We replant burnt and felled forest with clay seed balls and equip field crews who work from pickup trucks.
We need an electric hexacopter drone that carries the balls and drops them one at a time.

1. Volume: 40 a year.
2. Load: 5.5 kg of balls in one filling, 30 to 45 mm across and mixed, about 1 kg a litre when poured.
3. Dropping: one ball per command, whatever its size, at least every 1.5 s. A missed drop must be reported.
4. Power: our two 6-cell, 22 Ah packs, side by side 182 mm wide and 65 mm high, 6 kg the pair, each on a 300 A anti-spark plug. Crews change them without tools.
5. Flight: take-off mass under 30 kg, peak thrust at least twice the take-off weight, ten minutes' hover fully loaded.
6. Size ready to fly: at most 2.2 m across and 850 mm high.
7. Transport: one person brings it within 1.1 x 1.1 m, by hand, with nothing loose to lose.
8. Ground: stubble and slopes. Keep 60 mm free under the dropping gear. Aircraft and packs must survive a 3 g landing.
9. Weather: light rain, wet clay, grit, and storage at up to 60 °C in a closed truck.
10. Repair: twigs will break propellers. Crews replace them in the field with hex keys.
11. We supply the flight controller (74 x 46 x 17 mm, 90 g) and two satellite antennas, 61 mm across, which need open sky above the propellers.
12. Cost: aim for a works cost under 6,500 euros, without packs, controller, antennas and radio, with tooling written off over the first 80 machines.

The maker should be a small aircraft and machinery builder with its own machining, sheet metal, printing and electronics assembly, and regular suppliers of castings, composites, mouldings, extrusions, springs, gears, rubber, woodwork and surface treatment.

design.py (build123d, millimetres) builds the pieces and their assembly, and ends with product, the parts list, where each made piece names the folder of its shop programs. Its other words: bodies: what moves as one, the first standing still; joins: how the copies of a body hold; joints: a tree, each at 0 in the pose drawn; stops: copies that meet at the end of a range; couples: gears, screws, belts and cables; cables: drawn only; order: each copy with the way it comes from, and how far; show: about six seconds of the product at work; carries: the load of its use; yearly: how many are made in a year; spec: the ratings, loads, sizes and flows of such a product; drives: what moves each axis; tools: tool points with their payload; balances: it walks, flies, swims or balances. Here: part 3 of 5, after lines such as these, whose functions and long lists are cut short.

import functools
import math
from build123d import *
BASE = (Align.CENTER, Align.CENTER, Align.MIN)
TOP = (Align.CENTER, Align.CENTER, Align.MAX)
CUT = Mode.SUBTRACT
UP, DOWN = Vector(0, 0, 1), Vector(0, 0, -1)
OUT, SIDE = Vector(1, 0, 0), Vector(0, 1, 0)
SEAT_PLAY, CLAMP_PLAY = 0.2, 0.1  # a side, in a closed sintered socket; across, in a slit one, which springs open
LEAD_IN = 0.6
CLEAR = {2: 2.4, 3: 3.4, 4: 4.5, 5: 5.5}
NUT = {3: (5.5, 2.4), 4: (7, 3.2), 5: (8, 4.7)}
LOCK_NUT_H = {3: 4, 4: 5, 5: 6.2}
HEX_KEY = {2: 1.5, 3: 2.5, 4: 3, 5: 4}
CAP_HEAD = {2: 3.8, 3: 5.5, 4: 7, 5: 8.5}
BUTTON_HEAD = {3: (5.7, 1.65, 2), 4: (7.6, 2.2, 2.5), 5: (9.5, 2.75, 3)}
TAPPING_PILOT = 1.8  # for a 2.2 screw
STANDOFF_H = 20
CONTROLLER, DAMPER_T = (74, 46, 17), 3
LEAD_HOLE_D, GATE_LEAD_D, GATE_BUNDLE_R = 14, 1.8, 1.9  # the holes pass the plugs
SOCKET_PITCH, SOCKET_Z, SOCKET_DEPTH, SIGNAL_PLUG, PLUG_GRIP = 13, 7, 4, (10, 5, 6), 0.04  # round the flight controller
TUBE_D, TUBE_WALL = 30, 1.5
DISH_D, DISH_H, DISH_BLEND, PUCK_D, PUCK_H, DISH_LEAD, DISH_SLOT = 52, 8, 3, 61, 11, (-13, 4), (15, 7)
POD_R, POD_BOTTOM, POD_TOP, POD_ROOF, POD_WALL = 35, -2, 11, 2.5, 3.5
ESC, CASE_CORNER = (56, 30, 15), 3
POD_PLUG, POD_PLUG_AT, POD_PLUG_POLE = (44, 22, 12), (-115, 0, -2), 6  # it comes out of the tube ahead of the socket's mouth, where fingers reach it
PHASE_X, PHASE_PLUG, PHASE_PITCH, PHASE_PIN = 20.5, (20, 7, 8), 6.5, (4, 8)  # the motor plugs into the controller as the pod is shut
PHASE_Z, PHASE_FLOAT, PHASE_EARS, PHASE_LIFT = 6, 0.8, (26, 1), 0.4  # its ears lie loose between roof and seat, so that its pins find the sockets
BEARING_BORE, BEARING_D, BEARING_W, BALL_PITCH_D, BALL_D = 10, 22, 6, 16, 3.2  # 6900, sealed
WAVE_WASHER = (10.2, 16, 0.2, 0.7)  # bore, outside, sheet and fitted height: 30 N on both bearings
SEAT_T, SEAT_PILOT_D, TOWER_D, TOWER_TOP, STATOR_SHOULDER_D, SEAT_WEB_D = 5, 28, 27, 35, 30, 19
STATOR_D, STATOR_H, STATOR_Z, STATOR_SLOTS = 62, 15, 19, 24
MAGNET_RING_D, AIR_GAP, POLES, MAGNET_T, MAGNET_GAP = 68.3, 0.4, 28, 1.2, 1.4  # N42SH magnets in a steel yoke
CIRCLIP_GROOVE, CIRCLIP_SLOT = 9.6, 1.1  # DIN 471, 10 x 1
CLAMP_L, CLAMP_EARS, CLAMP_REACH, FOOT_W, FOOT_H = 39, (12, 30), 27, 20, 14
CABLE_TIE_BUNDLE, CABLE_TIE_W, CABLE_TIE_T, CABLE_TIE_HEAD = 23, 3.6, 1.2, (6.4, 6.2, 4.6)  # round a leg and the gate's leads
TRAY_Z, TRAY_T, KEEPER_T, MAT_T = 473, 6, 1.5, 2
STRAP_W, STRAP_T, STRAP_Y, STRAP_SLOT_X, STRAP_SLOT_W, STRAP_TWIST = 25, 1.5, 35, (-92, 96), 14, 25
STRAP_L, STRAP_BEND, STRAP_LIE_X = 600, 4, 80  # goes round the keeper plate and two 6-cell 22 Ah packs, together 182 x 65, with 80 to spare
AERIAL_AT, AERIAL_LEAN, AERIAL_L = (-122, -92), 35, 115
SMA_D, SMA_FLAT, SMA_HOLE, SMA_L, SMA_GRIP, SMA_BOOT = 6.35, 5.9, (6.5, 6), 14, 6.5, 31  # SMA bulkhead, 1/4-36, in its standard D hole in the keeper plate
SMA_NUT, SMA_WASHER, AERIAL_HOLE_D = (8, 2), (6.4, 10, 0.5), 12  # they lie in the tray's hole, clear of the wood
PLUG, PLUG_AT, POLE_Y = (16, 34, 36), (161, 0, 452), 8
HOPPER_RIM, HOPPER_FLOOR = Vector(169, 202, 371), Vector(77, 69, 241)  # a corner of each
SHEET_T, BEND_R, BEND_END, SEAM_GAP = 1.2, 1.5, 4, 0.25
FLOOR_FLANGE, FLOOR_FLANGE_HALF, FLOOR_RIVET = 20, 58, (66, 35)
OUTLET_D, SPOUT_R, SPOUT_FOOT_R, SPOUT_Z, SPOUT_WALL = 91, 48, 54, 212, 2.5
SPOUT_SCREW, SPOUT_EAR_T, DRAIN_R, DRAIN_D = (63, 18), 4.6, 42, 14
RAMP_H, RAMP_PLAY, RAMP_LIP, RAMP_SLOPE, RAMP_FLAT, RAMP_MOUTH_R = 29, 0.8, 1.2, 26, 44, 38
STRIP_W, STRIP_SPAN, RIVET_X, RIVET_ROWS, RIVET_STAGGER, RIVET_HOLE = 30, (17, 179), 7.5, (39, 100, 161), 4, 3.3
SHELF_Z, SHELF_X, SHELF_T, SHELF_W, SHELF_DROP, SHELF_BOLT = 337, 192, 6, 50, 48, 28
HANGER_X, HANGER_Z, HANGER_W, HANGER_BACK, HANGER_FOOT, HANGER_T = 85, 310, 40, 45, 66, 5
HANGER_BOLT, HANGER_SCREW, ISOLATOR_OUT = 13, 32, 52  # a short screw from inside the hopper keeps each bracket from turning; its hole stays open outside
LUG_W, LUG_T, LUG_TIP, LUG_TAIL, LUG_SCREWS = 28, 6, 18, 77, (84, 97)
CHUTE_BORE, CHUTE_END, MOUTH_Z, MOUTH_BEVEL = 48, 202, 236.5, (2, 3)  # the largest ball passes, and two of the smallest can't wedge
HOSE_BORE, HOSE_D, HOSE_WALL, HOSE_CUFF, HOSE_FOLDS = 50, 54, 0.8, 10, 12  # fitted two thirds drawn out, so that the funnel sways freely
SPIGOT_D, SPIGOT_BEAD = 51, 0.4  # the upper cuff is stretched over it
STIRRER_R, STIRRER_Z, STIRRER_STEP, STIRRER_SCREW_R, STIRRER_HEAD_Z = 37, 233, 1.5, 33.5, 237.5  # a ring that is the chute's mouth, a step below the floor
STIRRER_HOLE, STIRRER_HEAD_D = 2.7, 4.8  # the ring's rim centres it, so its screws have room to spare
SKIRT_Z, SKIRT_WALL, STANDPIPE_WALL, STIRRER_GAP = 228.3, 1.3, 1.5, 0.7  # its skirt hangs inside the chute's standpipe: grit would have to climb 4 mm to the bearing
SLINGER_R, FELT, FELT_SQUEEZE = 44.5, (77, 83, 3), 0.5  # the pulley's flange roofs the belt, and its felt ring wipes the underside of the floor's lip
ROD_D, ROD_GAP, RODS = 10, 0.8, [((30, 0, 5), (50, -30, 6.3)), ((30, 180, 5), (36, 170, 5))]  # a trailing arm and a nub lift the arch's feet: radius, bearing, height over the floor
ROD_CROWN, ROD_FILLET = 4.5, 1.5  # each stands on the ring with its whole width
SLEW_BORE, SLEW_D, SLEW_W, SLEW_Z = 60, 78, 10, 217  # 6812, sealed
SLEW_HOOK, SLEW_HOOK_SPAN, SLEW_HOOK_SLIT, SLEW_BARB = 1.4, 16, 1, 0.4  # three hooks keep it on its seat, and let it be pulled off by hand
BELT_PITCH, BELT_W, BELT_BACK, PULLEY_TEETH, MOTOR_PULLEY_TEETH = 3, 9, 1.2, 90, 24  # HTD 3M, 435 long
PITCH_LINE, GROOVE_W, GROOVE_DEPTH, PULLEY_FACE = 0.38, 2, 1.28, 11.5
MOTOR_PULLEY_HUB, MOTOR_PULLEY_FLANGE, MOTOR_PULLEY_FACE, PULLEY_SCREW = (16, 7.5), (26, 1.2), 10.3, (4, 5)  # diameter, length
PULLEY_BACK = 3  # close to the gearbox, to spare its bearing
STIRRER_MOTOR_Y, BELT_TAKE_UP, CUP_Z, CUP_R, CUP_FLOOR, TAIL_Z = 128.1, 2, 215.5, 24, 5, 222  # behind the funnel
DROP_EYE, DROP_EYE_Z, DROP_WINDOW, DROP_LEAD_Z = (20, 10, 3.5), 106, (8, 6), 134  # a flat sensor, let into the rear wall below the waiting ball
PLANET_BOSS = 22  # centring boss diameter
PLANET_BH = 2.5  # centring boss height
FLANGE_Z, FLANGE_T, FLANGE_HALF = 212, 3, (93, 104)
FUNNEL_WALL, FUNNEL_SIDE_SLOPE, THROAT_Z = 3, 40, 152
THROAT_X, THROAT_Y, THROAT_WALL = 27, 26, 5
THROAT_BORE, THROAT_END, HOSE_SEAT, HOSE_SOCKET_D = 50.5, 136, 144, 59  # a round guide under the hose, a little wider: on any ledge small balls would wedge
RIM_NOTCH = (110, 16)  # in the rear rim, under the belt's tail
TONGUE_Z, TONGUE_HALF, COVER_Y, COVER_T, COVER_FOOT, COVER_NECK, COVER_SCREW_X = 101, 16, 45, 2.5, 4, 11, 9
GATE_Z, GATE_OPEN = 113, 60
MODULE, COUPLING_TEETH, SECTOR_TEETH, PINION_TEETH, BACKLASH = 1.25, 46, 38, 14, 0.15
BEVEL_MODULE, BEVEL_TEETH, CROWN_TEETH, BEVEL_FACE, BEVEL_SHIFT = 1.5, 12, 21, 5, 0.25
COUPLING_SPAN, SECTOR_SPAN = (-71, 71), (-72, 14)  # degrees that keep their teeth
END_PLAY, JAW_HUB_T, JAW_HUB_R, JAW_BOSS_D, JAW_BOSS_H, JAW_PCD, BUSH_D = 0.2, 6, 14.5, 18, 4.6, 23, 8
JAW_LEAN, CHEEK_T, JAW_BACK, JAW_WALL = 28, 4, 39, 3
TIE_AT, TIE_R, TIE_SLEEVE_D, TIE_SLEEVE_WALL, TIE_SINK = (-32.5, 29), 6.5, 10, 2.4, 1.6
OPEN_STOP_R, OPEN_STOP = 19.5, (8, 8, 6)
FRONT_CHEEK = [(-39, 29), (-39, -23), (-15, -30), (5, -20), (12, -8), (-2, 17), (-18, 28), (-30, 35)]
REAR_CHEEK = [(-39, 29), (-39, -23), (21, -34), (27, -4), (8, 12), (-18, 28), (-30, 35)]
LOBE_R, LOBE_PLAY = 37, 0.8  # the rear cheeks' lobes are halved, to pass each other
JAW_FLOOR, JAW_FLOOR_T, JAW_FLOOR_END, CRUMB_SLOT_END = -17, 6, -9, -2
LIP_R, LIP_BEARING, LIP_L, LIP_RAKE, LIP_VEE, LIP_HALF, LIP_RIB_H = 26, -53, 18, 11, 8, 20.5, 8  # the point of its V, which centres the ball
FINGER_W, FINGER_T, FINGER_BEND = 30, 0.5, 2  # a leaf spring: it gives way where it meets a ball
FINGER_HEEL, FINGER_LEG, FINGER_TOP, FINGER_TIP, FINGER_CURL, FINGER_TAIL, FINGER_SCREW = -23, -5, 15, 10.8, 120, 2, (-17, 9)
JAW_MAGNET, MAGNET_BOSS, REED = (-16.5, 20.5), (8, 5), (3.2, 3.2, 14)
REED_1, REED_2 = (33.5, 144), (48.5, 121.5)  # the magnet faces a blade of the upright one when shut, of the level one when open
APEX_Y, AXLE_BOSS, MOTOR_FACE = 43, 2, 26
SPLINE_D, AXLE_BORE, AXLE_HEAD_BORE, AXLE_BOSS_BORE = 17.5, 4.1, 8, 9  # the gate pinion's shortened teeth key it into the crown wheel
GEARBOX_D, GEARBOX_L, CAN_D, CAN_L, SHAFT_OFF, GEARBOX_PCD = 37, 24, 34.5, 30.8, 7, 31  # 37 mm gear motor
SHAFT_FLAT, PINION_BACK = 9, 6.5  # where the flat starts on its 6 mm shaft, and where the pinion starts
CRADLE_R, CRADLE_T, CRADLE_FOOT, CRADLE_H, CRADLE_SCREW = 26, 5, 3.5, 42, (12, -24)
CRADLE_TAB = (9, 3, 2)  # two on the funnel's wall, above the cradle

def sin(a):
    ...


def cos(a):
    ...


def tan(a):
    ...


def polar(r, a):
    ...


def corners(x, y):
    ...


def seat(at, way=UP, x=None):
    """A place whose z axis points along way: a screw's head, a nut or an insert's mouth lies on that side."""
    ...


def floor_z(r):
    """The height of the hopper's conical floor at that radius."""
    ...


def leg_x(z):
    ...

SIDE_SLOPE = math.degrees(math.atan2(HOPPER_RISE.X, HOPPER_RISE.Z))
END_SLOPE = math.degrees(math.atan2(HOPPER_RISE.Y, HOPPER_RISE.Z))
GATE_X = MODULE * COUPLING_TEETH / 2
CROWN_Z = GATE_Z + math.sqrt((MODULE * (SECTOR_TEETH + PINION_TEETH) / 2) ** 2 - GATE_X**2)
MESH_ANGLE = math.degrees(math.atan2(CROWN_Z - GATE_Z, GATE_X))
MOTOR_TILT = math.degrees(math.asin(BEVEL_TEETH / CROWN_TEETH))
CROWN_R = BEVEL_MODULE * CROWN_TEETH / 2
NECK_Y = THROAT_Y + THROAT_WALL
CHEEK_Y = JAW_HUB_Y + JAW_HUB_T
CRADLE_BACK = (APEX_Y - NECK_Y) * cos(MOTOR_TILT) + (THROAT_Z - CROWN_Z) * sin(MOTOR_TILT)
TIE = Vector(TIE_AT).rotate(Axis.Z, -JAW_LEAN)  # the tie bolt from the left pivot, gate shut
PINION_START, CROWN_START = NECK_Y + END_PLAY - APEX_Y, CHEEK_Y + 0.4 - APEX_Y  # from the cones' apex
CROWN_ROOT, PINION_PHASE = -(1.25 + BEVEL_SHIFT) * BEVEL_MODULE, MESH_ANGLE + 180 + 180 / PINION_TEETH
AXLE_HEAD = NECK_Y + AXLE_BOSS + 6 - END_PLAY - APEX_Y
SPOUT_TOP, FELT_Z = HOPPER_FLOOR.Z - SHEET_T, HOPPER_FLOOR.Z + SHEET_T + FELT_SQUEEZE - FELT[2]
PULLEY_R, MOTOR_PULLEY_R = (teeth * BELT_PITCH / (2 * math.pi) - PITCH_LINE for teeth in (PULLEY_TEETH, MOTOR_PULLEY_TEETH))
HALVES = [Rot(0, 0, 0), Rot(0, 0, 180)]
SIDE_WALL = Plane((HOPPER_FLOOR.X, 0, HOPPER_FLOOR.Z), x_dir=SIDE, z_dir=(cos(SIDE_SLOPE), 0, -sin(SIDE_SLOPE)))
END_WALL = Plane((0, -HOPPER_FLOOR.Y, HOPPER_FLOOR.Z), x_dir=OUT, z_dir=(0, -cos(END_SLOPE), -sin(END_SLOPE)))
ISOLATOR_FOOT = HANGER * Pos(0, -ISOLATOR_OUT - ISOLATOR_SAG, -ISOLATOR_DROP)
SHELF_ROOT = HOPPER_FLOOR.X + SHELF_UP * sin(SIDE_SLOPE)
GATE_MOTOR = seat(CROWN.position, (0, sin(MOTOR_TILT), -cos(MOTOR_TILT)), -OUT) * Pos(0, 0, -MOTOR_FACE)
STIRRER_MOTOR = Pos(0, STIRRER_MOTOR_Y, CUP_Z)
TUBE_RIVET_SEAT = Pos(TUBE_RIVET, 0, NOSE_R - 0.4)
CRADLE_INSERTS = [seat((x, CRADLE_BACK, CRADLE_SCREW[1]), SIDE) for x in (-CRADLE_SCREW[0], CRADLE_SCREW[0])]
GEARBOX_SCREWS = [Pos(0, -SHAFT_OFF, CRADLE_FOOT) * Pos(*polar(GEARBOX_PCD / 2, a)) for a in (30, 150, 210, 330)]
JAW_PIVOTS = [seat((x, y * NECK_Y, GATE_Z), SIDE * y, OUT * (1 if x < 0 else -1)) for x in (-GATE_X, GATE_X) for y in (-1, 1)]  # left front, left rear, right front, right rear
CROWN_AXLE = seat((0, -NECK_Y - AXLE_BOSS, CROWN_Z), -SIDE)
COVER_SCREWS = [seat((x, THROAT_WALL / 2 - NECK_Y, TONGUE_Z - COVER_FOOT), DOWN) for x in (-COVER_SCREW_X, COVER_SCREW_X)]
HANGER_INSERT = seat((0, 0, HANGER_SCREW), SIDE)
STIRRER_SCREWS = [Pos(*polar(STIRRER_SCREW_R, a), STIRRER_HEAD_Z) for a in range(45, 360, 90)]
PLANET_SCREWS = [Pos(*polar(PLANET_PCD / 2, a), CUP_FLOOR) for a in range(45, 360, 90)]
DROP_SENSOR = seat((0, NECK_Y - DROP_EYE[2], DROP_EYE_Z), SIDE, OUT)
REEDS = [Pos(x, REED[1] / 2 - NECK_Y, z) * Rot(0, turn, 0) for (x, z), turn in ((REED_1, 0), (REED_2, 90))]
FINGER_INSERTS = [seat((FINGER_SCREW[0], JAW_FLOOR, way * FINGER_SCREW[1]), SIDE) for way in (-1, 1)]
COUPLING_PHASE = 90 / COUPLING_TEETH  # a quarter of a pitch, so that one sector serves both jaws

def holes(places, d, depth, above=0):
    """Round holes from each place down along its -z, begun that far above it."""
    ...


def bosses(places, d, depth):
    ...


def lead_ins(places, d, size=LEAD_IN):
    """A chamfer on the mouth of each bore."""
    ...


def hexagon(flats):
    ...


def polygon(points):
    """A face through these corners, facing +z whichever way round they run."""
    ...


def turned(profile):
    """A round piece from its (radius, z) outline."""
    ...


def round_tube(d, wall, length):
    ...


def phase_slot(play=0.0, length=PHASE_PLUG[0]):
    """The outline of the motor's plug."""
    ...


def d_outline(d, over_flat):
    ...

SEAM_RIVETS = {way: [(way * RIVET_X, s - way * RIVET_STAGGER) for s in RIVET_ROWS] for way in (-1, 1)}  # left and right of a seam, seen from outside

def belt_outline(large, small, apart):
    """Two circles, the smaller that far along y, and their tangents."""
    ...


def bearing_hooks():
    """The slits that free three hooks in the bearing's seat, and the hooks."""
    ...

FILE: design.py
def make_spout():
    """The tan drum under the hopper. It houses the stirrer's bearing and belt, and its chute ends in a spigot for the hose."""
    bore, spigot, journal, top = CHUTE_BORE / 2, SPIGOT_D / 2, SLEW_BORE / 2 - 0.1, SLEW_Z + SLEW_W
    pipe, brim, foot = bore + SKIRT_WALL + STIRRER_GAP, STIRRER_Z - STIRRER_GAP, CUP_Z + CUP_FLOOR
    cup = Pos(0, STIRRER_MOTOR_Y, SPOUT_TOP)
    with BuildPart() as spout:
        add(turned([(0, SPOUT_Z), (SPOUT_FOOT_R, SPOUT_Z), (SPOUT_R, SPOUT_TOP), (0, SPOUT_TOP)]))
        extrude(Plane.YZ * polygon([(0.6 - SPOUT_FOOT_R, SPOUT_Z), (0.6 - SPOUT_R, SPOUT_TOP), (-SPOUT_FOOT_R - 1, SPOUT_TOP), (-SPOUT_FOOT_R - 1, SPOUT_Z)]), 0.5, both=True, mode=CUT)  # seam line
        # the belt's tail, the motor's cup and the ears
        extrude(Plane.XY.offset(TAIL_Z) * belt_outline(SPOUT_R - 0.2, CUP_R - 0.2, STIRRER_MOTOR_Y), SPOUT_TOP - TAIL_Z)
        bosses([cup], 2 * CUP_R, SPOUT_TOP - CUP_Z)
        with BuildSketch(Plane.XY.offset(SPOUT_TOP)):
            RectangleRounded(2 * SPOUT_SCREW[0] + 12, 2 * SPOUT_SCREW[1] + 12, 6)
        extrude(amount=-SPOUT_EAR_T)
        add(turned([(0, SPOUT_Z + SPOUT_WALL), (SPOUT_FOOT_R - SPOUT_WALL - 0.5, SPOUT_Z + SPOUT_WALL), (SPOUT_R - SPOUT_WALL, SPOUT_TOP), (0, SPOUT_TOP)]), mode=CUT)
        extrude(Plane.XY.offset(TAIL_Z + SPOUT_WALL) * belt_outline(SPOUT_R - SPOUT_WALL - 0.2, CUP_R - SPOUT_WALL - 0.2, STIRRER_MOTOR_Y), SPOUT_TOP - TAIL_Z, mode=CUT)
        holes([cup], 2 * (CUP_R - SPOUT_WALL), SPOUT_TOP - foot)
        # the chute: beaded spigot, the bearing's shoulder and seat, and a standpipe that drains inward
        holes([Pos(0, 0, SLEW_Z)], SPIGOT_D + 1, SLEW_Z - SPOUT_Z)
        add(turned([(bore, CHUTE_END), (spigot - 0.4, CHUTE_END), (spigot + SPIGOT_BEAD, CHUTE_END + 2), (spigot, CHUTE_END + 2.5), (spigot, SPOUT_Z), (journal + 2.5, SPOUT_Z), (journal + 2.5, SLEW_Z), (journal, SLEW_Z),
                    (journal, top - LEAD_IN), (journal - LEAD_IN, top), (pipe + STANDPIPE_WALL, top), (pipe + STANDPIPE_WALL, brim), (pipe, brim), (pipe, top + 1), (bore, top + 1 + bore - pipe)]))
        bearing_hooks()
        # slots let the motor slide to tighten the belt
        for places, d, depth in (([Location()], PLANET_BOSS + 0.4, PLANET_BH + 0.3), ([Location()], MOTOR_PULLEY_HUB[0] + 1.5, CUP_FLOOR), (PLANET_SCREWS, CLEAR[3], CUP_FLOOR)):
            with BuildSketch(Plane(STIRRER_MOTOR)):
                with Locations([tuple(p.position)[:2] for p in places]):
                    SlotCenterToCenter(2 * BELT_TAKE_UP, d, rotation=90)
            extrude(amount=depth, mode=CUT)
        holes([STIRRER_MOTOR * seat((0, CUP_R, PULLEY_BACK + MOTOR_PULLEY_HUB[1] / 2), SIDE)], PULLEY_SCREW[0] + 1, CUP_R)  # for the set screw and its key
        holes([Pos(*polar(DRAIN_R, a), SLEW_Z) for a in range(30, 360, 60)], DRAIN_D, SLEW_Z - SPOUT_Z)  # water falls out, under bearing and belt
        holes([Pos(x, y, SPOUT_TOP) for x, y in corners(*SPOUT_SCREW)], CLEAR[3], SPOUT_EAR_T)
    return spout.part


def pulley_outline(r, teeth):
    with BuildSketch() as outline:
        Circle(r)
        with PolarLocations(r, teeth):
            SlotOverall(2 * GROOVE_DEPTH, GROOVE_W, mode=CUT)
    return outline.sketch


def make_stirrer_pulley():
    """A cap on the bearing's outer ring, toothed above it, with a recess for the stirrer and a flange that runs under the floor's lip."""
    bore, top, skirt = SLEW_D / 2 + 0.1, SLEW_Z + SLEW_W, PULLEY_R + BELT_BACK
    face = HOPPER_FLOOR.Z + SHEET_T - ROD_GAP
    with BuildPart() as pulley:
        add(turned([(bore + LEAD_IN, SLEW_Z), (skirt, SLEW_Z), (skirt, top), (0, top), (0, top - 1), (bore, top - 1), (bore, SLEW_Z + LEAD_IN)]))
        extrude(Plane.XY.offset(top) * pulley_outline(PULLEY_R, PULLEY_TEETH), PULLEY_FACE)
        bosses([lifted(face)], 2 * SLINGER_R, face - top - PULLEY_FACE)
        add(lifted(FELT_Z) * ring(FELT[0] - SEAT_PLAY, FELT[1] + SEAT_PLAY, FELT[2]), mode=CUT)
        holes([lifted(top)], 2 * bore, SLEW_W)
        holes([lifted(top + 0.6)], SLEW_D - 5, 1)  # clear of the inner ring
        holes([lifted(STIRRER_Z)], SLEW_BORE + 2 * (SLEW_BARB + STIRRER_GAP), STIRRER_Z - top)
        holes([lifted(face)], 2 * (STIRRER_R + SEAT_PLAY), face - STIRRER_Z)
        lead_ins([lifted(face)], 2 * (STIRRER_R + SEAT_PLAY), 0.3)
        holes(STIRRER_SCREWS, TAPPING_PILOT, STIRRER_HEAD_Z - top)
    return pulley.part


def make_felt_ring():
    return ring(*FELT)


def make_stirrer():
    """Turns anticlockwise, so that its arm trails and pushes jammed balls up and outward."""
    bore, reach, cone = CHUTE_BORE / 2, 2 * STIRRER_R, lambda r: floor_z(r) - STIRRER_STEP
    mouth, skirt = bore + MOUTH_BEVEL[0], bore + SKIRT_WALL
    with BuildPart() as stirrer:
        add(turned([(0, SKIRT_Z), (reach, SKIRT_Z), (reach, cone(reach)), (bore / 2, cone(bore / 2)), (0, cone(bore / 2))]))
        for rod in RODS:
            a, b = (Vector(*polar(r, bearing), floor_z(r) + height) for r, bearing, height in rod)
            along = Plane((a + b) / 2, x_dir=b - a, z_dir=(b - a).cross(UP).cross(b - a))
            with BuildPart() as rib:
                with BuildSketch(along.offset(ROD_D / 2)):
                    SlotCenterToCenter((b - a).length, ROD_D)
                extrude(amount=1.5 * ROD_D, dir=DOWN)
                fillet(rib.faces().sort_by(Axis.Z)[-1].edges(), ROD_CROWN)
            fillet(stirrer.edges(Select.NEW), ROD_FILLET)
        # the arm overhangs the floor; the ring's underside, skirt and mouth
        add(turned([(skirt, SKIRT_Z), (reach, SKIRT_Z), (reach, floor_z(reach) + ROD_GAP), (STIRRER_R, floor_z(STIRRER_R) + ROD_GAP), (STIRRER_R, STIRRER_Z), (skirt, STIRRER_Z)]), mode=CUT)
        add(turned([(0, SKIRT_Z), (bore, SKIRT_Z), (bore, cone(bore) - MOUTH_BEVEL[1]), (mouth, cone(mouth)), (mouth - 1, cone(mouth) + 2 * ROD_D), (0, cone(mouth) + 2 * ROD_D)]), mode=CUT)
        holes(STIRRER_SCREWS, STIRRER_HOLE, STIRRER_HEAD_Z - STIRRER_Z)
        holes(STIRRER_SCREWS, STIRRER_HEAD_D, 0, above=6)
    return stirrer.part


def hopper_inside(z, inset):
    """The hopper's inner outline at that height above its floor."""
    half = [floor + z * tan(slope) - SHEET_T / cos(slope) - inset for floor, slope in ((HOPPER_FLOOR.X, SIDE_SLOPE), (HOPPER_FLOOR.Y, END_SLOPE))]
    with BuildSketch(Plane.XY.offset(z)) as outline:
        RectangleRounded(2 * half[0], 2 * half[1], 5)
    return outline.sketch


def make_floor_ramp():
    """A cone whose lip overhangs the stirrer's pulley, with valleys up to the hopper's corners, so that no ball stays on the flat floor."""
    top, mouth, floor = SHEET_T + RAMP_H, RAMP_MOUTH_R, lambda r: floor_z(r) - HOPPER_FLOOR.Z
    rim = hopper_inside(top - RAMP_LIP, RAMP_PLAY)
    tails = [h * Location(END_WALL) * Pos(*row[0], -3) for h in HALVES for row in SEAM_RIVETS.values()]
    with BuildPart() as ramp:
        loft([hopper_inside(SHEET_T, 2 * RAMP_PLAY), rim])
        extrude(rim, RAMP_LIP)
        add(turned([(0, 0), (mouth, 0), (mouth, floor(mouth)), (3 * mouth, floor(3 * mouth)), (0, floor(3 * mouth))]), mode=CUT)
        with BuildSketch(Plane.XY.offset(floor(RAMP_FLAT * math.sqrt(2)))) as valleys:
            RectangleRounded(2 * RAMP_FLAT, 2 * RAMP_FLAT, 5)
        loft([valleys.sketch, hopper_inside(top, RAMP_PLAY + RAMP_LIP)], mode=CUT)
        holes([seat((x, y, SHEET_T), DOWN) for x, y in corners(*FLOOR_RIVET)], 7, 5.5)  # over the rivets' tails
        with Locations([(p.position.X, p.position.Y + math.copysign(4, p.position.Y), top) for p in tails]):
            Box(7, 18, RAMP_H, align=TOP, mode=CUT)  # past those of the seams
        holes([seat((x, y, SHEET_T), DOWN) for x, y in corners(*SPOUT_SCREW)], 4, 7)
    return ramp.part


def make_seam_strip():
    with BuildPart() as strip:
        with BuildSketch():
            with Locations((0, sum(STRIP_SPAN) / 2)):
                RectangleRounded(STRIP_W, STRIP_SPAN[1] - STRIP_SPAN[0], 12)
            with Locations(SEAM_RIVETS[-1] + SEAM_RIVETS[1]):
                Circle(RIVET_HOLE / 2, mode=CUT)
        extrude(amount=SHEET_T)
    return strip.part


def make_side_bracket():
    """A plate on the hopper's side wall, and a shelf under the leg clamp."""
    down, out = Vector(-sin(SIDE_SLOPE), -cos(SIDE_SLOPE)), Vector(cos(SIDE_SLOPE), -sin(SIDE_SLOPE))
    tip, knee = down * SHELF_DROP, SHELF_T * tan(45 - SIDE_SLOPE / 2)
    with BuildPart() as bracket:
        with BuildSketch(Plane.XZ) as profile:
            Polygon((0, 0), tip, tip + out * SHELF_T, (knee, -SHELF_T), (SHELF_X - SHELF_ROOT, -SHELF_T), (SHELF_X - SHELF_ROOT, 0), align=None)
            fillet(profile.vertices().sort_by_distance((knee, -SHELF_T))[0], 10)
            fillet(profile.vertices().sort_by(Axis.Y)[:2], 2.5)
        extrude(amount=SHELF_W / 2, both=True)
        holes([seat(Plane.XZ.from_local_coords(down * SHELF_BOLT), -SIDE_WALL.z_dir)], CLEAR[5], SHELF_T)
        holes([Pos(leg_x(SHELF_Z) - CLAMP_REACH - SHELF_ROOT, 0, 0)], CLEAR[4], SHELF_T)
    return bracket.part


def make_hanger_bracket():
    """Back on the hopper's wall, foot square to it, a gusset at each side."""
    with BuildPart() as bracket:
        extrude(Plane.YZ * polygon([(0, 0), (0, HANGER_BACK), (-HANGER_T - 2, HANGER_BACK), (-HANGER_FOOT, HANGER_T + 1), (-HANGER_FOOT, 0)]), HANGER_W / 2, both=True)
        chamfer(bracket.edges().filter_by(Axis.X).group_by(Axis.Y)[0].sort_by(Axis.Z)[0], 1)
        with Locations((0, -HANGER_T, HANGER_T)):
            Box(HANGER_W - 2 * HANGER_T, HANGER_FOOT, HANGER_BACK, align=(Align.CENTER, Align.MAX, Align.MIN), mode=CUT)
        holes([seat((0, 0, HANGER_BOLT), SIDE)], CLEAR[4], HANGER_T)
        holes([HANGER_INSERT], 4, HANGER_T)
        holes([Pos(0, -ISOLATOR_OUT, HANGER_T)], CLEAR[4], HANGER_T)
    return bracket.part


def make_funnel_lug():
    """A tab on the funnel's flange, cranked down to lie square under the isolator."""
    foot = ISOLATOR_FOOT.position - Vector(0, 0, FLANGE_Z)
    down, under = Vector(-cos(END_SLOPE), -sin(END_SLOPE)), Vector(sin(END_SLOPE), -cos(END_SLOPE))
    tip, knee = Vector(foot.Y, foot.Z) + down * LUG_TIP, foot.Y + (LUG_T - foot.Z) / tan(END_SLOPE)
    with BuildPart() as lug:
        extrude(Plane.YZ * polygon([(-LUG_TAIL, 0), (-LUG_TAIL, LUG_T), (knee, LUG_T), tuple(tip)[:2], tuple(tip + under * LUG_T)[:2], (knee + LUG_T * tan(END_SLOPE / 2), 0)]), LUG_W / 2, both=True)
        fillet(lug.edges().filter_by(Axis.X).sort_by(Axis.Y)[:2], 2.5)
        holes([seat(foot, END_WALL.y_dir)], CLEAR[4], LUG_T)
        holes([Pos(0, -y, LUG_T) for y in LUG_SCREWS], CLEAR[4], LUG_T)
    return lug.part


# ---------------------------------------------------------------- funnel and gate


def funnel_section(z, wall):
    """The funnel's outline at height z, less a wall."""
    rise = z - THROAT_Z
    x = THROAT_X + FUNNEL_WALL + rise * tan(FUNNEL_SIDE_SLOPE) - wall / cos(FUNNEL_SIDE_SLOPE)
    y = NECK_Y + rise * tan(MOTOR_TILT) - wall / cos(MOTOR_TILT)
    return Plane.XY.offset(z) * polygon(corners(x, y))


def make_funnel():
    """The end walls run on below the throat and carry the jaws' pivots; the jaws close it from the sides."""
    stop = GATE_X - TIE.X - TIE_SLEEVE_D / 2  # the tie sleeves rest here when the gate is shut
    notch = FLANGE_Z - RIM_NOTCH[1]
    edge = [(TONGUE_HALF, TONGUE_Z), (TONGUE_HALF + 2, GATE_Z - 6), (GATE_X + 8, GATE_Z), (stop, THROAT_Z - 16), (stop, THROAT_Z + 16)]
    with BuildPart() as funnel:
        loft([funnel_section(THROAT_Z, 0), funnel_section(FLANGE_Z, 0)])
        with BuildSketch(Plane.XY.offset(FLANGE_Z)):
            RectangleRounded(2 * FLANGE_HALF[0], 2 * FLANGE_HALF[1], 6)
        extrude(amount=-FLANGE_T)
        with BuildSketch(Plane.XZ.offset(THROAT_Y), Plane.XZ.offset(-NECK_Y)):
            Polygon(*edge, *[(-x, z) for x, z in edge[::-1]], align=None)
            with Locations((-GATE_X, GATE_Z), (GATE_X, GATE_Z)):
                Circle(8.5)
        extrude(amount=THROAT_WALL)
        with BuildSketch(Plane.XZ.offset(THROAT_Y)):
            with Locations((REED_2[0] + REED[2] / 2 + 2, REED_2[1])):
                RectangleRounded(2 * REED[2], REED[0] + 4, 2, align=(Align.MAX, Align.CENTER))  # carries the second reed
        extrude(amount=THROAT_WALL)
        bosses(JAW_PIVOTS, 11, 10)
        bosses([CROWN_AXLE], 8, AXLE_BOSS + 1)
        with Locations([GATE_MOTOR * seat((way * (CRADLE_R - 8), CRADLE_BACK, -CRADLE_H - 6), -SIDE, OUT) for way in (-1, 1)]):
            Box(*CRADLE_TAB[:2], 2 * CRADLE_TAB[2])
        with Locations(JAW_PIVOTS[0] * Rot(0, 0, MESH_ANGLE + SECTOR_SPAN[1] + GATE_OPEN) * Pos(OPEN_STOP_R, 0, 0)):
            Box(*OPEN_STOP, align=Align.MIN)  # the drive sector meets it when the gate is open
        loft([Plane.XY.offset(THROAT_Z) * polygon(corners(THROAT_X, THROAT_Y)), funnel_section(THROAT_Z + 8, FUNNEL_WALL), funnel_section(FLANGE_Z, FUNNEL_WALL)], ruled=True, mode=CUT)
        with Locations((0, 0, THROAT_Z)):
            Box(2 * (THROAT_X + LEAD_IN), 2 * THROAT_Y, FUNNEL_WALL, align=BASE, mode=CUT)  # breaks the side walls' sharp ends
        with Locations(seat((0, NECK_Y + (notch - THROAT_Z) * tan(MOTOR_TILT), notch), (0, sin(MOTOR_TILT), cos(MOTOR_TILT)), OUT)):
            Box(RIM_NOTCH[0], FLANGE_HALF[1], FLANGE_HALF[1], align=BASE, mode=CUT)
        # the guide and the hose's socket; beside them the throat's corners drain the funnel
        socket = lifted(HOSE_SEAT + HOSE_CUFF)
        bosses([socket], HOSE_SOCKET_D, HOSE_SEAT + HOSE_CUFF - THROAT_END)
        holes([socket], HOSE_D + 2 * SEAT_PLAY, HOSE_CUFF, above=HOSE_CUFF)
        holes([lifted(HOSE_SEAT)], THROAT_BORE, HOSE_SEAT - THROAT_END)
        lead_ins([socket], HOSE_D + 2 * SEAT_PLAY)
        # seats for the reeds and the drop sensor, its window, and a groove that takes its lead up behind the sectors
        with Locations(REEDS):
            Box(REED[0] + 2 * SEAT_PLAY, REED[1], REED[2] + 2 * SEAT_PLAY, mode=CUT)
        with Locations(DROP_SENSOR):
            Box(DROP_EYE[0] + 2 * SEAT_PLAY, DROP_EYE[1] + 2 * SEAT_PLAY, THROAT_WALL, align=BASE, mode=CUT)
            Box(*DROP_WINDOW, THROAT_Y / 2, align=TOP, mode=CUT)
        with Locations((0, NECK_Y, DROP_EYE_Z)):
            Box(GATE_LEAD_D + 0.6, DROP_EYE[2], DROP_LEAD_Z - DROP_EYE_Z, align=(Align.CENTER, Align.MAX, Align.MIN), mode=CUT)
        holes(JAW_PIVOTS, 6, 10)
        holes([CROWN_AXLE], 4, AXLE_BOSS + THROAT_WALL)
        holes([GATE_MOTOR * p for p in CRADLE_INSERTS], CLEAR[4], 1, above=FUNNEL_WALL + 1)
        holes(COVER_SCREWS, TAPPING_PILOT, COVER_FOOT + 7)
        holes([Pos(x, y, FLANGE_Z) for row in LUG_SCREWS for x, y in corners(HANGER_X, row)], CLEAR[4], FLANGE_T)
    return funnel.part


def make_gear_cover():
    """The pale tongue between the jaws; the crown wheel runs behind it."""
    low = TONGUE_Z - COVER_FOOT
    edge = [(TONGUE_HALF, low), (TONGUE_HALF + 1.5, GATE_Z + 3), (TONGUE_HALF + 5, CROWN_Z + 2), (TONGUE_HALF + 10, CROWN_Z + 16), (12, CROWN_Z + 16), (12, CROWN_Z - 1)]
    with BuildPart() as cover:
        extrude(Plane.XZ.offset(COVER_Y) * polygon(edge + [(-x, z) for x, z in edge[::-1]]), COVER_T)
        with Locations((0, -THROAT_Y, low)):
            Box(2 * TONGUE_HALF - 4, THROAT_WALL, COVER_FOOT, align=(Align.CENTER, Align.MAX, Align.MIN))
            Box(COVER_NECK, COVER_Y - THROAT_Y, COVER_FOOT, align=(Align.CENTER, Align.MAX, Align.MIN))  # between sector and cheeks
        holes(COVER_SCREWS, 2.4, COVER_FOOT)
    return cover.part


def make_motor_cradle():
    """In the gear motor's frame: a U-shaped foot for the gearbox's face, two gussets and a back on the funnel's wall."""
    with BuildPart() as cradle:
        with BuildSketch():
            with Locations((0, -SHAFT_OFF)):
                Circle(CRADLE_R)
                Rectangle(2 * CRADLE_R, CRADLE_BACK + SHAFT_OFF, align=(Align.CENTER, Align.MIN))
        extrude(amount=CRADLE_FOOT + 4)
        with Locations((0, -SHAFT_OFF, CRADLE_FOOT)):
            Cylinder(CRADLE_R - CRADLE_T, 4, align=BASE, mode=CUT)
            Box(2 * CRADLE_R, 2 * CRADLE_BACK, 4, align=(Align.CENTER, Align.MIN, Align.MIN), mode=CUT)
        extrude(Plane.YZ * polygon([(CRADLE_BACK, 0), (-SHAFT_OFF - 6, 0), (-SHAFT_OFF - 6, -4), (GEARBOX_D / 2 - SHAFT_OFF - 2, -CRADLE_H), (CRADLE_BACK, -CRADLE_H)]), CRADLE_R - 0.8, both=True)
        with Locations((0, GEARBOX_D / 2 - SHAFT_OFF + 1, 0)):
            Box(2 * (CRADLE_R - CRADLE_T) - 2, 2 * CRADLE_R, CRADLE_H, align=(Align.CENTER, Align.MAX, Align.MAX), mode=CUT)
        with Locations((0, -SHAFT_OFF - CRADLE_R, 0)):
            Box(2, 2 * CRADLE_T + 4, 20, mode=CUT)  # drain slit
        holes([Pos(0, 0, CRADLE_FOOT)], 12.3, CRADLE_FOOT)
        holes(GEARBOX_SCREWS, CLEAR[3], CRADLE_FOOT)
        holes(CRADLE_INSERTS, 5, 9)
    return cradle.part


def flank(module, teeth, backlash, shift=0.0):
    """(radius, half angle) along an involute tooth, 20 degrees, from its root to its tip."""
    pitch = module * teeth / 2
    base, root, tip = pitch * cos(20), pitch - (1.25 - shift) * module, pitch + (1 + shift) * module
    involute = lambda r: math.degrees(math.sqrt(max(r / base, 1) ** 2 - 1) - math.acos(min(base / r, 1)))
    half = math.degrees((math.pi * module / 2 + 2 * shift * module * tan(20) - backlash) / (2 * pitch)) + involute(pitch)
    low = max(base, root)
    return [(r, half - involute(r)) for r in (root, (low + pitch) / 2, pitch, (pitch + tip) / 2, tip)]


def gear_outline(teeth, backlash, first=0.0):
    """A spur gear with a tooth at the angle first."""
    side, step = flank(MODULE, teeth, backlash), 360 / teeth
    with BuildSketch() as outline:
        with BuildLine():
            for k in range(teeth):
                rising, falling = ([polar(r, first + k * step + way * a) for r, a in side] for way in (-1, 1))
                Spline(*rising)
                Line(rising[-1], falling[-1])
                Spline(*falling[::-1])
                Line(falling[0], polar(side[0][0], first + (k + 1) * step - side[0][1]))
        make_face()
    return outline.sketch


def sector_outline(teeth, span):
    """What the mill leaves of the hobbed wheel: the hub's flange and a wedge that reaches past the teeth."""
    reach = MODULE * teeth / 2 + 4
    with BuildSketch() as outline:
        Circle(JAW_HUB_R)
        Polygon((0, 0), *[polar(reach, span[0] + (span[1] - span[0]) * k / 4) for k in range(5)], align=None)
        fillet([v for v in outline.vertices() if abs(Vector(v).length - JAW_HUB_R) < 0.01 and abs(v.Y) > 0.01], 5.5)
    return outline.sketch


def hub_screws(turn):
    return [polar(JAW_PCD / 2, 45 + 90 * k - turn) for k in range(4)]


JAW_HUB_TOP = JAW_HUB_T + JAW_BOSS_H


def jaw_hub(turn, teeth=0, span=None):
    """Flange, pilot boss and bush seat, with a toothed sector if it has teeth; its screws stand square when it is turned so far."""
    with BuildPart() as hub:
        with BuildSketch():
            if teeth:
                add(gear_outline(teeth, BACKLASH))
                add(sector_outline(teeth, span), mode=Mode.INTERSECT)
            else:
                Circle(JAW_HUB_R)
        extrude(amount=JAW_HUB_T)
        Cylinder(JAW_BOSS_D / 2, JAW_HUB_TOP, align=BASE)
        chamfer(hub.edges().group_by(Axis.Z)[-1], 0.4)
        holes([Pos(0, 0, JAW_HUB_TOP)], BUSH_D, JAW_HUB_TOP)
        holes([Pos(x, y, JAW_HUB_T) for x, y in hub_screws(turn)], 2, JAW_HUB_T)
    return hub.part


def make_plain_hub():
    return jaw_hub(0)


def make_drive_sector():
    return jaw_hub(MESH_ANGLE, SECTOR_TEETH, SECTOR_SPAN)


def make_coupling_sector():
    return jaw_hub(COUPLING_PHASE, COUPLING_TEETH, COUPLING_SPAN)


@functools.cache
def jaw_body():
    """Two cheeks, a back wall, a floor that takes the finger, and on two ribs the V-shaped lip."""
    outside, under = CHEEK_Y + CHEEK_T, JAW_FLOOR - JAW_FLOOR_T
    lip = Pos(*polar(LIP_R, LIP_BEARING)) * Rot(0, 0, LIP_BEARING + LIP_RAKE)  # x outward along its face, y out of it
    point, edge, heel = (tuple((lip * Pos(x, y)).position)[:2] for x, y in ((0, -4), (0, LIP_VEE), (-LIP_L, LIP_VEE)))
    with BuildPart() as jaw:
        for points, z in ((FRONT_CHEEK, CHEEK_Y), (REAR_CHEEK, -outside)):
            with BuildSketch(Plane.XY.offset(z)) as cheek:
                Polygon(*points, align=None)
                fillet(cheek.vertices().sort_by(Axis.Y)[0], 11)
                Circle(JAW_HUB_R)
                with Locations(TIE_AT):
                    Circle(TIE_R)
            extrude(amount=CHEEK_T)
        holes([Pos(0, 0, outside)], JAW_BOSS_D + 0.2, 2 * outside)
        holes([Pos(x, y, outside) for x, y in hub_screws(-JAW_LEAN)], CLEAR[2], 2 * outside)
        holes([Pos(*TIE_AT, outside)], 5.2, 2 * outside)
        holes([Pos(*TIE_AT, outside)], 9, TIE_SINK)
        # lip, ribs and floor
        extrude(polygon([(1 - JAW_BACK, under), point, edge, heel, (CRUMB_SLOT_END, JAW_FLOOR + LIP_RIB_H), (1 - JAW_BACK, JAW_FLOOR + LIP_RIB_H)]), LIP_HALF, both=True)
        extrude(lip * (Plane.YZ * polygon([(0, 0), (LIP_VEE, -LIP_HALF), (LIP_VEE, LIP_HALF)])), LIP_R, both=True, mode=CUT)
        with Locations((CRUMB_SLOT_END, JAW_FLOOR, 0)):
            Box(2 * JAW_BACK, 2 * LIP_RIB_H + 2 * JAW_FLOOR_T, FINGER_W + 2, align=(Align.MAX, Align.CENTER, Align.CENTER), mode=CUT)
        with Locations((JAW_FLOOR_END, JAW_FLOOR, 0)):
            Box(JAW_FLOOR_END + JAW_BACK, JAW_FLOOR_T, 2 * CHEEK_Y, align=(Align.MAX, Align.MAX, Align.CENTER))
        holes(FINGER_INSERTS, 4, JAW_FLOOR_T)
        # back wall
        with Locations((JAW_WALL / 2 - JAW_BACK, 0, 0)):
            Box(JAW_WALL, -2 * FRONT_CHEEK[1][1], 2 * CHEEK_Y)
    return jaw.part


LOBE_X, LOBE_Y = polar(2 * GATE_X, JAW_LEAN - GATE_OPEN)  # the right pivot, seen from the open left jaw


def make_left_jaw():
    with BuildPart() as jaw:
        add(jaw_body())
        holes([seat((LOBE_X, LOBE_Y, -CHEEK_Y - CHEEK_T), DOWN)], 2 * LOBE_R, (CHEEK_T + LOBE_PLAY) / 2)
    return jaw.part


def make_right_jaw():
    magnet = seat((-JAW_MAGNET[0], JAW_MAGNET[1], CHEEK_Y - MAGNET_BOSS[1]), DOWN)
    with BuildPart() as jaw:
        add(mirror(jaw_body(), Plane.YZ, mode=Mode.PRIVATE))
        holes([Pos(-LOBE_X, LOBE_Y, -CHEEK_Y)], 2 * LOBE_R, (CHEEK_T + LOBE_PLAY) / 2)
        bosses([magnet], *MAGNET_BOSS)  # for the reed switches' magnet
        holes([magnet], 4.1, 2)
    return jaw.part


def finger_line():
    """The middle of the finger's strip: foot, leg, and a top that ends in a round nose."""
    r, foot = FINGER_BEND + FINGER_T / 2, JAW_FLOOR + FINGER_T / 2
    with BuildLine() as line:
        FilletPolyline((FINGER_HEEL, foot), (FINGER_LEG, foot), (FINGER_LEG, FINGER_TOP), (FINGER_TIP, FINGER_TOP), radius=r)
        nose = JernArc((FINGER_TIP, FINGER_TOP), (1, 0), r, -FINGER_CURL)
        PolarLine(nose @ 1, FINGER_TAIL, -FINGER_CURL)
    return line.wire()


def make_gate_finger():
    with BuildPart() as finger:
        with BuildSketch(Plane.YZ.offset(FINGER_HEEL)):
            with Locations((JAW_FLOOR + FINGER_T / 2, 0)):
                Rectangle(FINGER_T, FINGER_W)
        sweep(path=finger_line())
        holes([p * lifted(FINGER_T) for p in FINGER_INSERTS], CLEAR[3], FINGER_T)
    return finger.part


def make_tie_sleeve():
    """Keeps a jaw's cheeks apart round its tie bolt."""
    return round_tube(TIE_SLEEVE_D, TIE_SLEEVE_WALL, 2 * CHEEK_Y)


def bevel_tooth(heel, apex=Vector()):
    """A straight bevel tooth: its outline at the heel, drawn in toward the cones' apex."""
    share = 1 - BEVEL_FACE / CROWN_R
    return Solid.make_loft([Wire.make_polygon(heel), Wire.make_polygon([apex + (p - apex) * share for p in heel])], ruled=True)


def spline_outline(play=0.0):
    """The gate pinion's shortened teeth."""
    with BuildSketch() as outline:
        add(gear_outline(PINION_TEETH, BACKLASH - 2 * play))
        Circle(SPLINE_D / 2 + play, mode=Mode.INTERSECT)
    return outline.sketch


def make_gate_pinion():
    """About the cones' apex. Brass, since these teeth bear the stall on a caught ball."""
    with BuildPart() as pinion:
        extrude(Plane.XY.offset(PINION_START) * gear_outline(PINION_TEETH, BACKLASH), CROWN_START - PINION_START)
        extrude(Plane.XY.offset(CROWN_START) * spline_outline(), CROWN_ROOT - CROWN_START)
        holes([Pos(0, 0, CROWN_ROOT)], AXLE_BORE, CROWN_ROOT - PINION_START)
        holes([Pos(0, 0, CROWN_ROOT)], AXLE_HEAD_BORE, CROWN_ROOT - AXLE_HEAD)
        holes([seat((0, 0, PINION_START), DOWN)], AXLE_BOSS_BORE, AXLE_BOSS)
    return pinion.part

def make_crown_wheel():
    """About the cones' apex; it is bonded on the gate pinion's spline."""
    tip, root = (1 - BEVEL_SHIFT) * BEVEL_MODULE, CROWN_ROOT
    half = lambda z: math.pi * BEVEL_MODULE / 4 - (z + BEVEL_SHIFT * BEVEL_MODULE) * tan(20) - BACKLASH / 2
    tooth = bevel_tooth([Vector(CROWN_R, way * half(z), z) for way, z in ((-1, root - 1.4), (-1, tip), (1, tip), (1, root - 1.4))])
    with BuildPart() as wheel:
        with Locations((0, 0, CROWN_START)):
            Cylinder(CROWN_R + 0.3, root - CROWN_START, align=BASE)
        with PolarLocations(0, CROWN_TEETH, 90 + 180 / CROWN_TEETH):
            add(tooth)
        with BuildSketch(Plane.XY.offset(CROWN_START)):
            add(spline_outline(SEAT_PLAY), rotation=PINION_PHASE)
            Circle(MODULE * (PINION_TEETH / 2 - 1.25) + SEAT_PLAY)
        extrude(amount=root - CROWN_START, mode=CUT)
    return wheel.part


def make_bevel_pinion():
    """In the gear motor's frame; a D bore takes the flatted 6 mm shaft."""
    apex, share = Vector(0, 0, MOTOR_FACE), 1 - BEVEL_FACE / CROWN_R
    back_r = CROWN_R * tan(MOTOR_TILT)
    back_apex = MOTOR_FACE - CROWN_R / cos(MOTOR_TILT)
    on_back_cone = lambda r, a: Vector(r * sin(a), r * cos(a) * cos(MOTOR_TILT), back_apex + r * cos(a) * sin(MOTOR_TILT))
    side = flank(BEVEL_MODULE, BEVEL_TEETH / cos(MOTOR_TILT), BACKLASH, BEVEL_SHIFT)
    side = [(side[0][0] - 0.8, 0.9 * side[0][1]), *side[1:]]
    heel = on_back_cone(back_r - (1.25 - BEVEL_SHIFT) * BEVEL_MODULE, 0)
    root, toe = (apex + (heel - apex) * s for s in (1.02, share - 0.02))
    with BuildPart() as pinion:
        add(turned([(0, PINION_BACK), (6, PINION_BACK), (6, root.Z - 1.5), (root.Y, root.Z), (toe.Y, toe.Z), (0, toe.Z)]))
        with PolarLocations(0, BEVEL_TEETH):
            add(bevel_tooth([on_back_cone(r, a) for r, a in side] + [on_back_cone(r, -a) for r, a in side[::-1]], apex))
        with BuildSketch(Plane.XY.offset(SHAFT_FLAT)):
            Circle(3.05)
            with Locations((0, 2.55)):
                Rectangle(6, 1, align=(Align.CENTER, Align.MIN), mode=CUT)
        extrude(amount=MOTOR_FACE, mode=CUT)
        holes([Pos(0, 0, SHAFT_FLAT)], 6.2, SHAFT_FLAT - PINION_BACK)
    return pinion.part


# ---------------------------------------------------------------- bought parts


def with_key_socket(profile, flats, depth):
    with BuildPart() as screw:
        add(turned(profile))
        extrude(Plane.XY.offset(max(z for _, z in profile)) * hexagon(flats), -depth, mode=CUT)
    return screw.part


def shank(d, length):
    return [(0, -length), (0.38 * d, -length), (d / 2, 0.12 * d - length)]


@functools.cache
def cap_screw(d, length):
    r = CAP_HEAD[d] / 2
    return with_key_socket([*shank(d, length), (d / 2, 0), (r, 0), (r, 0.9 * d), (r - 0.08 * d, d), (0, d)], HEX_KEY[d], 0.55 * d)


@functools.cache
def button_screw(d, length):
    across, high, key = BUTTON_HEAD[d]
    with BuildPart() as screw:
        with BuildSketch(Plane.XZ):
            with BuildLine():
                Polyline((0.22 * across, high), (0, high), *shank(d, length), (d / 2, 0), (across / 2, 0), (across / 2, 0.15 * high))
                ThreePointArc((across / 2, 0.15 * high), (0.38 * across, 0.68 * high), (0.22 * across, high))
            make_face()
        revolve(axis=Axis.Z)
        extrude(Plane.XY.offset(high) * hexagon(key), -0.6 * high, mode=CUT)
    return screw.part


@functools.cache
def tapping_screw(length):
    with BuildPart() as screw:
        add(turned([(0, -length), (0.2, -length), (1.1, 1.76 - length), (1.1, 0), (2.1, 0), (2.1, 1.06), (1.4, 1.83), (0, 1.83)]))
        with Locations(Pos(0, 0, 1.83), Pos(0, 0, 1.83) * Rot(0, 0, 90)):
            Box(2.1, 0.5, 1, align=TOP, mode=CUT)
    return screw.part


def shoulder_screw(d, length, m, tail, head, high, key):
    return with_key_socket([*shank(m, tail), (m / 2, -m / 2), (0.38 * m, -m / 2), (0.38 * m, 0), (d / 2, 0), (d / 2, length), (head / 2, length), (head / 2, length + high - 0.4),
                            (head / 2 - 0.4, length + high), (0, length + high)], key, high / 2)


@functools.cache
def nut(d, locking=False):
    flats, high = NUT[d]
    with BuildPart() as piece:
        extrude(hexagon(flats), high)
        if locking:
            add(turned([(0, high), (0.47 * flats, high), (0.4 * flats, LOCK_NUT_H[d]), (0, LOCK_NUT_H[d])]))
        Cylinder(d / 2, 20, mode=CUT)
    return piece.part


@functools.cache
def threaded_insert(d, length):
    return turned([(d / 2, 0), (d / 2, -length), (d / 2 + 0.5, -length), (d / 2 + 0.5, 0)])


def ring(bore, outside, thick):
    return round_tube(outside, (outside - bore) / 2, thick)


def bearing_ring(bore, outside, play):
    with BuildPart() as piece:
        add(ring(bore, outside, BEARING_W))
        with Locations((0, 0, BEARING_W / 2)):
            Torus(BALL_PITCH_D / 2, BALL_D / 2 + play, mode=CUT if play else Mode.ADD)
    return piece.part


def o_ring(bore, cord):
    with BuildPart() as piece:
        Torus((bore + cord) / 2, cord / 2)
    return piece.part


def wave_washer():
    bore, outside, sheet, high = WAVE_WASHER
    wave = (high - sheet) / 2
    rim = lambda d: Edge.make_spline([(*polar(d / 2, a), wave + wave * cos(3 * a)) for a in range(0, 360, 10)], periodic=True)
    with BuildPart() as washer:
        extrude(Face.make_surface_from_curves(rim(bore), rim(outside)), sheet, UP)
    return washer.part


def set_screw(d, length):
    return with_key_socket([*shank(d, length), (d / 2, 0), (0, 0)], d / 2, length / 2)


def signal_plug():
    with BuildPart() as plug:
        Box(*SIGNAL_PLUG, align=BASE)
        with Locations((0, 0, SOCKET_DEPTH)):
            Box(SIGNAL_PLUG[0] + 1.5, SIGNAL_PLUG[1] + 1, SIGNAL_PLUG[2] - SOCKET_DEPTH, align=BASE)
    return plug.part


def cable_tie(bundle=CABLE_TIE_BUNDLE):
    r, (head_l, head_w, head_h) = bundle / 2, CABLE_TIE_HEAD
    with BuildPart() as tie:
        with Locations((-r - CABLE_TIE_T / 2, 0, -r - head_h / 2)):
            Box(head_l, head_w, head_h)
            fillet(tie.edges().filter_by(Axis.Z), head_l / 5)
            fillet(tie.faces().sort_by(Axis.Z)[0].edges(), CABLE_TIE_T / 3)
            Box(CABLE_TIE_T * 2, CABLE_TIE_W + 0.6, head_h, mode=CUT)
            Box(CABLE_TIE_T, CABLE_TIE_W, head_h)  # the tail, cut flush
        with BuildSketch(Plane.XZ):  # the strap leaves the head sideways and comes back down into it
            Circle(r + CABLE_TIE_T)
            Rectangle(r + CABLE_TIE_T, r + CABLE_TIE_T, align=Align.MAX)
            Circle(r, mode=CUT)
            Rectangle(r, r, align=Align.MAX, mode=CUT)
        extrude(amount=CABLE_TIE_W / 2, both=True)
    return tie.part


def chute_hose():
    bore, crest, low, high = HOSE_BORE / 2, HOSE_D / 2 - HOSE_WALL, HOSE_SEAT + HOSE_CUFF, CHUTE_END
    folds = [((bore, crest)[k % 2], low + (high - low) * k / (2 * HOSE_FOLDS)) for k in range(2 * HOSE_FOLDS)]
    inside = [*folds, (SPIGOT_D / 2, high), (SPIGOT_D / 2, high + HOSE_CUFF)]
    return turned([(bore, HOSE_SEAT), *inside, *[(r + HOSE_WALL, z) for r, z in inside[:0:-1]], (HOSE_D / 2, low), (HOSE_D / 2, HOSE_SEAT)])


def blind_rivet():
    back = -2 * SHEET_T
    return turned([(0, 0.4), (1, 0.4), (1, 1.3), (2.2, 1.05), (3.35, 0.45), (3.35, 0), (1.6, 0), (1.6, back), (2.3, back - 0.3), (2.3, back - 1.5), (1.7, back - 3.2), (1.2, back - 4.4), (0, back - 4.4)])


def countersunk_rivet():
    back = TUBE_D / 2 - TUBE_WALL - TUBE_RIVET_SEAT.position.Z
    return turned([(0, 0.1), (1, 0.1), (1, 0.25), (3.35, 0.15), (3.35, 0), (1.6, -1), (1.6, back - 0.1), (2.3, back - 0.5), (2.3, back - 1.5), (1.7, back - 3.2), (1.2, back - 4.4), (0, back - 4.4)])


def flanged_bush():
    return turned([(3, 1), (3, -9), (3.7, -9), (4, -8.5), (4, 0), (6, 0), (6, 1)])


def circlip():
    thick, back, lug_h, lug_w, eye, gap = 1, 1.8, 3.3, 3, 1.5, 2.4  # DIN 471, 10 x 1
    inner, across = CIRCLIP_GROOVE / 2, (gap + lug_w) / 2
    down = math.sqrt((inner + lug_h - eye) ** 2 - across**2)
    with BuildPart() as clip:
        with BuildSketch() as flat:
            with Locations((0, 0.2 * back)):
                Circle(inner + 0.8 * back)  # off centre: the ring thins toward its lugs
            with Locations((-across, -0.6 * inner), (across, -0.6 * inner)):
                Rectangle(lug_w, inner + lug_h, align=(Align.CENTER, Align.MAX))
            Circle(inner + lug_h, mode=Mode.INTERSECT)
            Circle(inner, mode=CUT)
            Rectangle(gap, inner + 2 * lug_h, align=(Align.CENTER, Align.MAX), mode=CUT)
            fillet(flat.vertices(), 0.15 * back)
            with Locations((-across, -down), (across, -down)):
                Circle(eye / 2, mode=CUT)
        extrude(amount=thick)
    return clip.part


def standoff():
    d, pitch, stud, flats = 3, 0.5, 6, NUT[3][0]
    undercut = 1.5 * pitch
    with BuildPart() as post:
        Cylinder(0.59 * flats, STANDOFF_H, align=BASE)
        chamfer(post.edges().filter_by(GeomType.CIRCLE), 0.08 * flats)
        with BuildSketch():
            RegularPolygon(flats / 2, 6, major_radius=False, rotation=30)
        extrude(amount=STANDOFF_H, mode=Mode.INTERSECT)
        with Locations((0, 0, STANDOFF_H)):
            Cylinder(d / 2, stud, align=TOP, mode=CUT)
        Cylinder(d / 2 - 0.65 * pitch, undercut, align=TOP)
        with Locations((0, 0, -undercut)):
            Cylinder(d / 2, stud - undercut, align=TOP)
        chamfer(post.edges().group_by(Axis.Z)[0], 0.6 * pitch)
    return post.part


def stator():
    with BuildPart() as piece:
        with BuildSketch():
            Circle(STATOR_D / 2)
            Circle(TOWER_D / 2 + 0.02, mode=CUT)
            with PolarLocations(STATOR_D / 2, STATOR_SLOTS):
                Rectangle(4, 1.6, mode=CUT)
        extrude(amount=STATOR_H)
        with Locations((0, 0, -1.7)):
            add(ring(38, STATOR_D - 5, STATOR_H + 3.4))  # the windings' ends
    return piece.part


def magnet_ring():
    with BuildPart() as piece:
        with BuildSketch():
            Circle(MAGNET_RING_D / 2)
            Circle(STATOR_D / 2 + AIR_GAP, mode=CUT)
            with PolarLocations(STATOR_D / 2, POLES):
                Rectangle(2 * (AIR_GAP + MAGNET_T), MAGNET_GAP, mode=CUT)  # gaps between the magnets
        extrude(amount=STATOR_H)
    return piece.part


def module_case(size):
    with BuildPart() as case:
        with BuildSketch():
            RectangleRounded(size[0], size[1], CASE_CORNER)
        extrude(amount=size[2])
        chamfer(case.edges().group_by(Axis.Z)[-1], 1)
    return case.part


PHASE_PINS = [Pos(PHASE_X, k * PHASE_PITCH, PHASE_Z) for k in (-1, 0, 1)]


def speed_controller():
    sockets = [lifted(ESC[2] - PHASE_Z) * pin for pin in PHASE_PINS]
    with BuildPart() as unit:
        add(module_case(ESC))
        holes(sockets, PHASE_PIN[0] - PLUG_GRIP, PHASE_PIN[1] + 0.5)
        lead_ins(sockets, PHASE_PIN[0])
    return unit.part


def phase_plug():
    with BuildPart() as plug:
        extrude(Plane.XY.offset(PHASE_Z) * phase_slot(), PHASE_PLUG[2])
        extrude(Plane.XY.offset(POD_TOP) * phase_slot(0, PHASE_EARS[0]), -PHASE_EARS[1])
        bosses(PHASE_PINS, *PHASE_PIN)
        chamfer(plug.edges().group_by(Axis.Z)[0], 1)
    return plug.part


def controller_socket(bearing, k):
    """The k-th socket from the middle of that side of the flight controller."""
    return Rot(0, 0, bearing) * seat((CONTROLLER[bearing // 90 % 2] / 2, k * SOCKET_PITCH, SOCKET_Z), OUT, SIDE)


def flight_controller():
    with BuildPart() as unit:
        add(module_case(CONTROLLER))
        with Locations([controller_socket(bearing, k) for bearing in range(0, 360, 90) for k in range(-2, 3) if bearing % 180 or abs(k) < 2]):
            Box(SIGNAL_PLUG[0] - PLUG_GRIP, SIGNAL_PLUG[1] - PLUG_GRIP, SOCKET_DEPTH, align=TOP, mode=CUT)  # keyed sockets
    return unit.part


def antenna_puck():
    with BuildPart() as puck:
        Cylinder(PUCK_D / 2, PUCK_H, align=BASE)
        fillet(puck.edges().group_by(Axis.Z)[-1], 7)
        fillet(puck.edges().group_by(Axis.Z)[0], 3)
    return puck.part


def aerial_socket():
    """Its shoulder lies on the keeper plate, and the flat on its thread keeps it from turning."""
    with BuildPart() as socket:
        add(turned([(0, 0), (6, 0), (6, SMA_BOOT - 9), (4.5, SMA_BOOT - 7), (4.5, SMA_BOOT), (0, SMA_BOOT)]))
        extrude(Plane.XY.offset(SMA_BOOT) * hexagon(SMA_NUT[0] + 1), -4)  # the cable's gland nut
        extrude(d_outline(SMA_D, SMA_FLAT), -SMA_L)
    return socket.part


def aerial_nut():
    with BuildPart() as piece:
        extrude(hexagon(SMA_NUT[0]), SMA_NUT[1])
        holes([lifted(SMA_NUT[1])], SMA_D, SMA_NUT[1])
    return piece.part


def whip_aerial():
    with BuildPart() as whip:
        Cylinder(5.5, 12, align=TOP)
        with Locations((0, 0, -12)):
            Sphere(5.4, rotation=(0, 90, 0))
        with Locations(Pos(0, 0, -12) * Rot(0, AERIAL_LEAN, 0)):
            Cone(4, 5, AERIAL_L, align=TOP)
        holes([Location()], SMA_D, SMA_GRIP)
    return whip.part


def pod_plug():
    """Plug and socket, mated."""
    with BuildPart() as plug:
        Box(*POD_PLUG)
        fillet(plug.edges().filter_by(Axis.X), 5)
    return plug.part


def battery_plug():
    with BuildPart() as plug:
        add(module_case(PLUG))
        holes([seat((0, y, 0), DOWN) for y in (-POLE_Y, POLE_Y)], 8, 14)
    return plug.part


def slack_band(start, points, ends):
    """Webbing that rises from its slot at start and twists as it goes."""
    path = Edge.make_spline([Vector(x, 0, z) for x, z in (start, *points)], [UP, Vector(ends[0], 0, ends[1]).normalized()])
    count = round(path.length / 7)
    twist = lambda k: -STRAP_TWIST * min(max((path @ (k / count)).Z - 9, 0) / 14, 1)
    across = lambda k: Plane(path @ (k / count), x_dir=SIDE, z_dir=path % (k / count)) * Rot(0, 0, twist(k))
    return Solid.make_loft([(across(k) * polygon(corners(STRAP_W / 2, STRAP_T / 2))).wire() for k in range(count + 1)])


def battery_strap(tail, loop, landing):
    left, right = STRAP_SLOT_X
    low, flat = -STRAP_T / 2, KEEPER_T + MAT_T + STRAP_T / 2
    section = polygon(corners(STRAP_T / 2, STRAP_W / 2))
    with BuildPart() as strap:
        with BuildLine(Plane.XZ) as under:
            JernArc((left, STRAP_BEND), (0, -1), STRAP_BEND - low, 90)
            Line((left + STRAP_BEND - low, low), (right - STRAP_BEND + low, low))
            JernArc((right - STRAP_BEND + low, low), (1, 0), STRAP_BEND - low, 90)
        sweep(Pos(left, 0, STRAP_BEND) * section, under.line)
        add([slack_band((left, STRAP_BEND), tail, (-0.3, 1)), slack_band((right, STRAP_BEND), [*loop, (landing, flat + STRAP_BEND)], (0, -1))])
        end = landing + STRAP_BEND + round(STRAP_L - strap.part.volume / (STRAP_W * STRAP_T) - math.pi * STRAP_BEND / 2)
        with BuildSketch(Plane.XZ):
            with Locations((landing + STRAP_BEND, flat + STRAP_BEND)):
                Circle(STRAP_BEND + STRAP_T / 2)
                Circle(STRAP_BEND - STRAP_T / 2, mode=CUT)
                Rectangle(2 * STRAP_BEND, 2 * STRAP_BEND, align=Align.MAX, mode=Mode.INTERSECT)
            with Locations((landing + STRAP_BEND, flat)):
                Rectangle(min(end, STRAP_LIE_X) - landing - STRAP_BEND, STRAP_T, align=(Align.MIN, Align.CENTER))
            if end > STRAP_LIE_X:  # the rest is folded back on itself
                with Locations((STRAP_LIE_X, flat + STRAP_T)):
                    Rectangle(end - STRAP_LIE_X, STRAP_T, align=(Align.MAX, Align.CENTER))
        extrude(amount=STRAP_W / 2, both=True)
    return strap.part
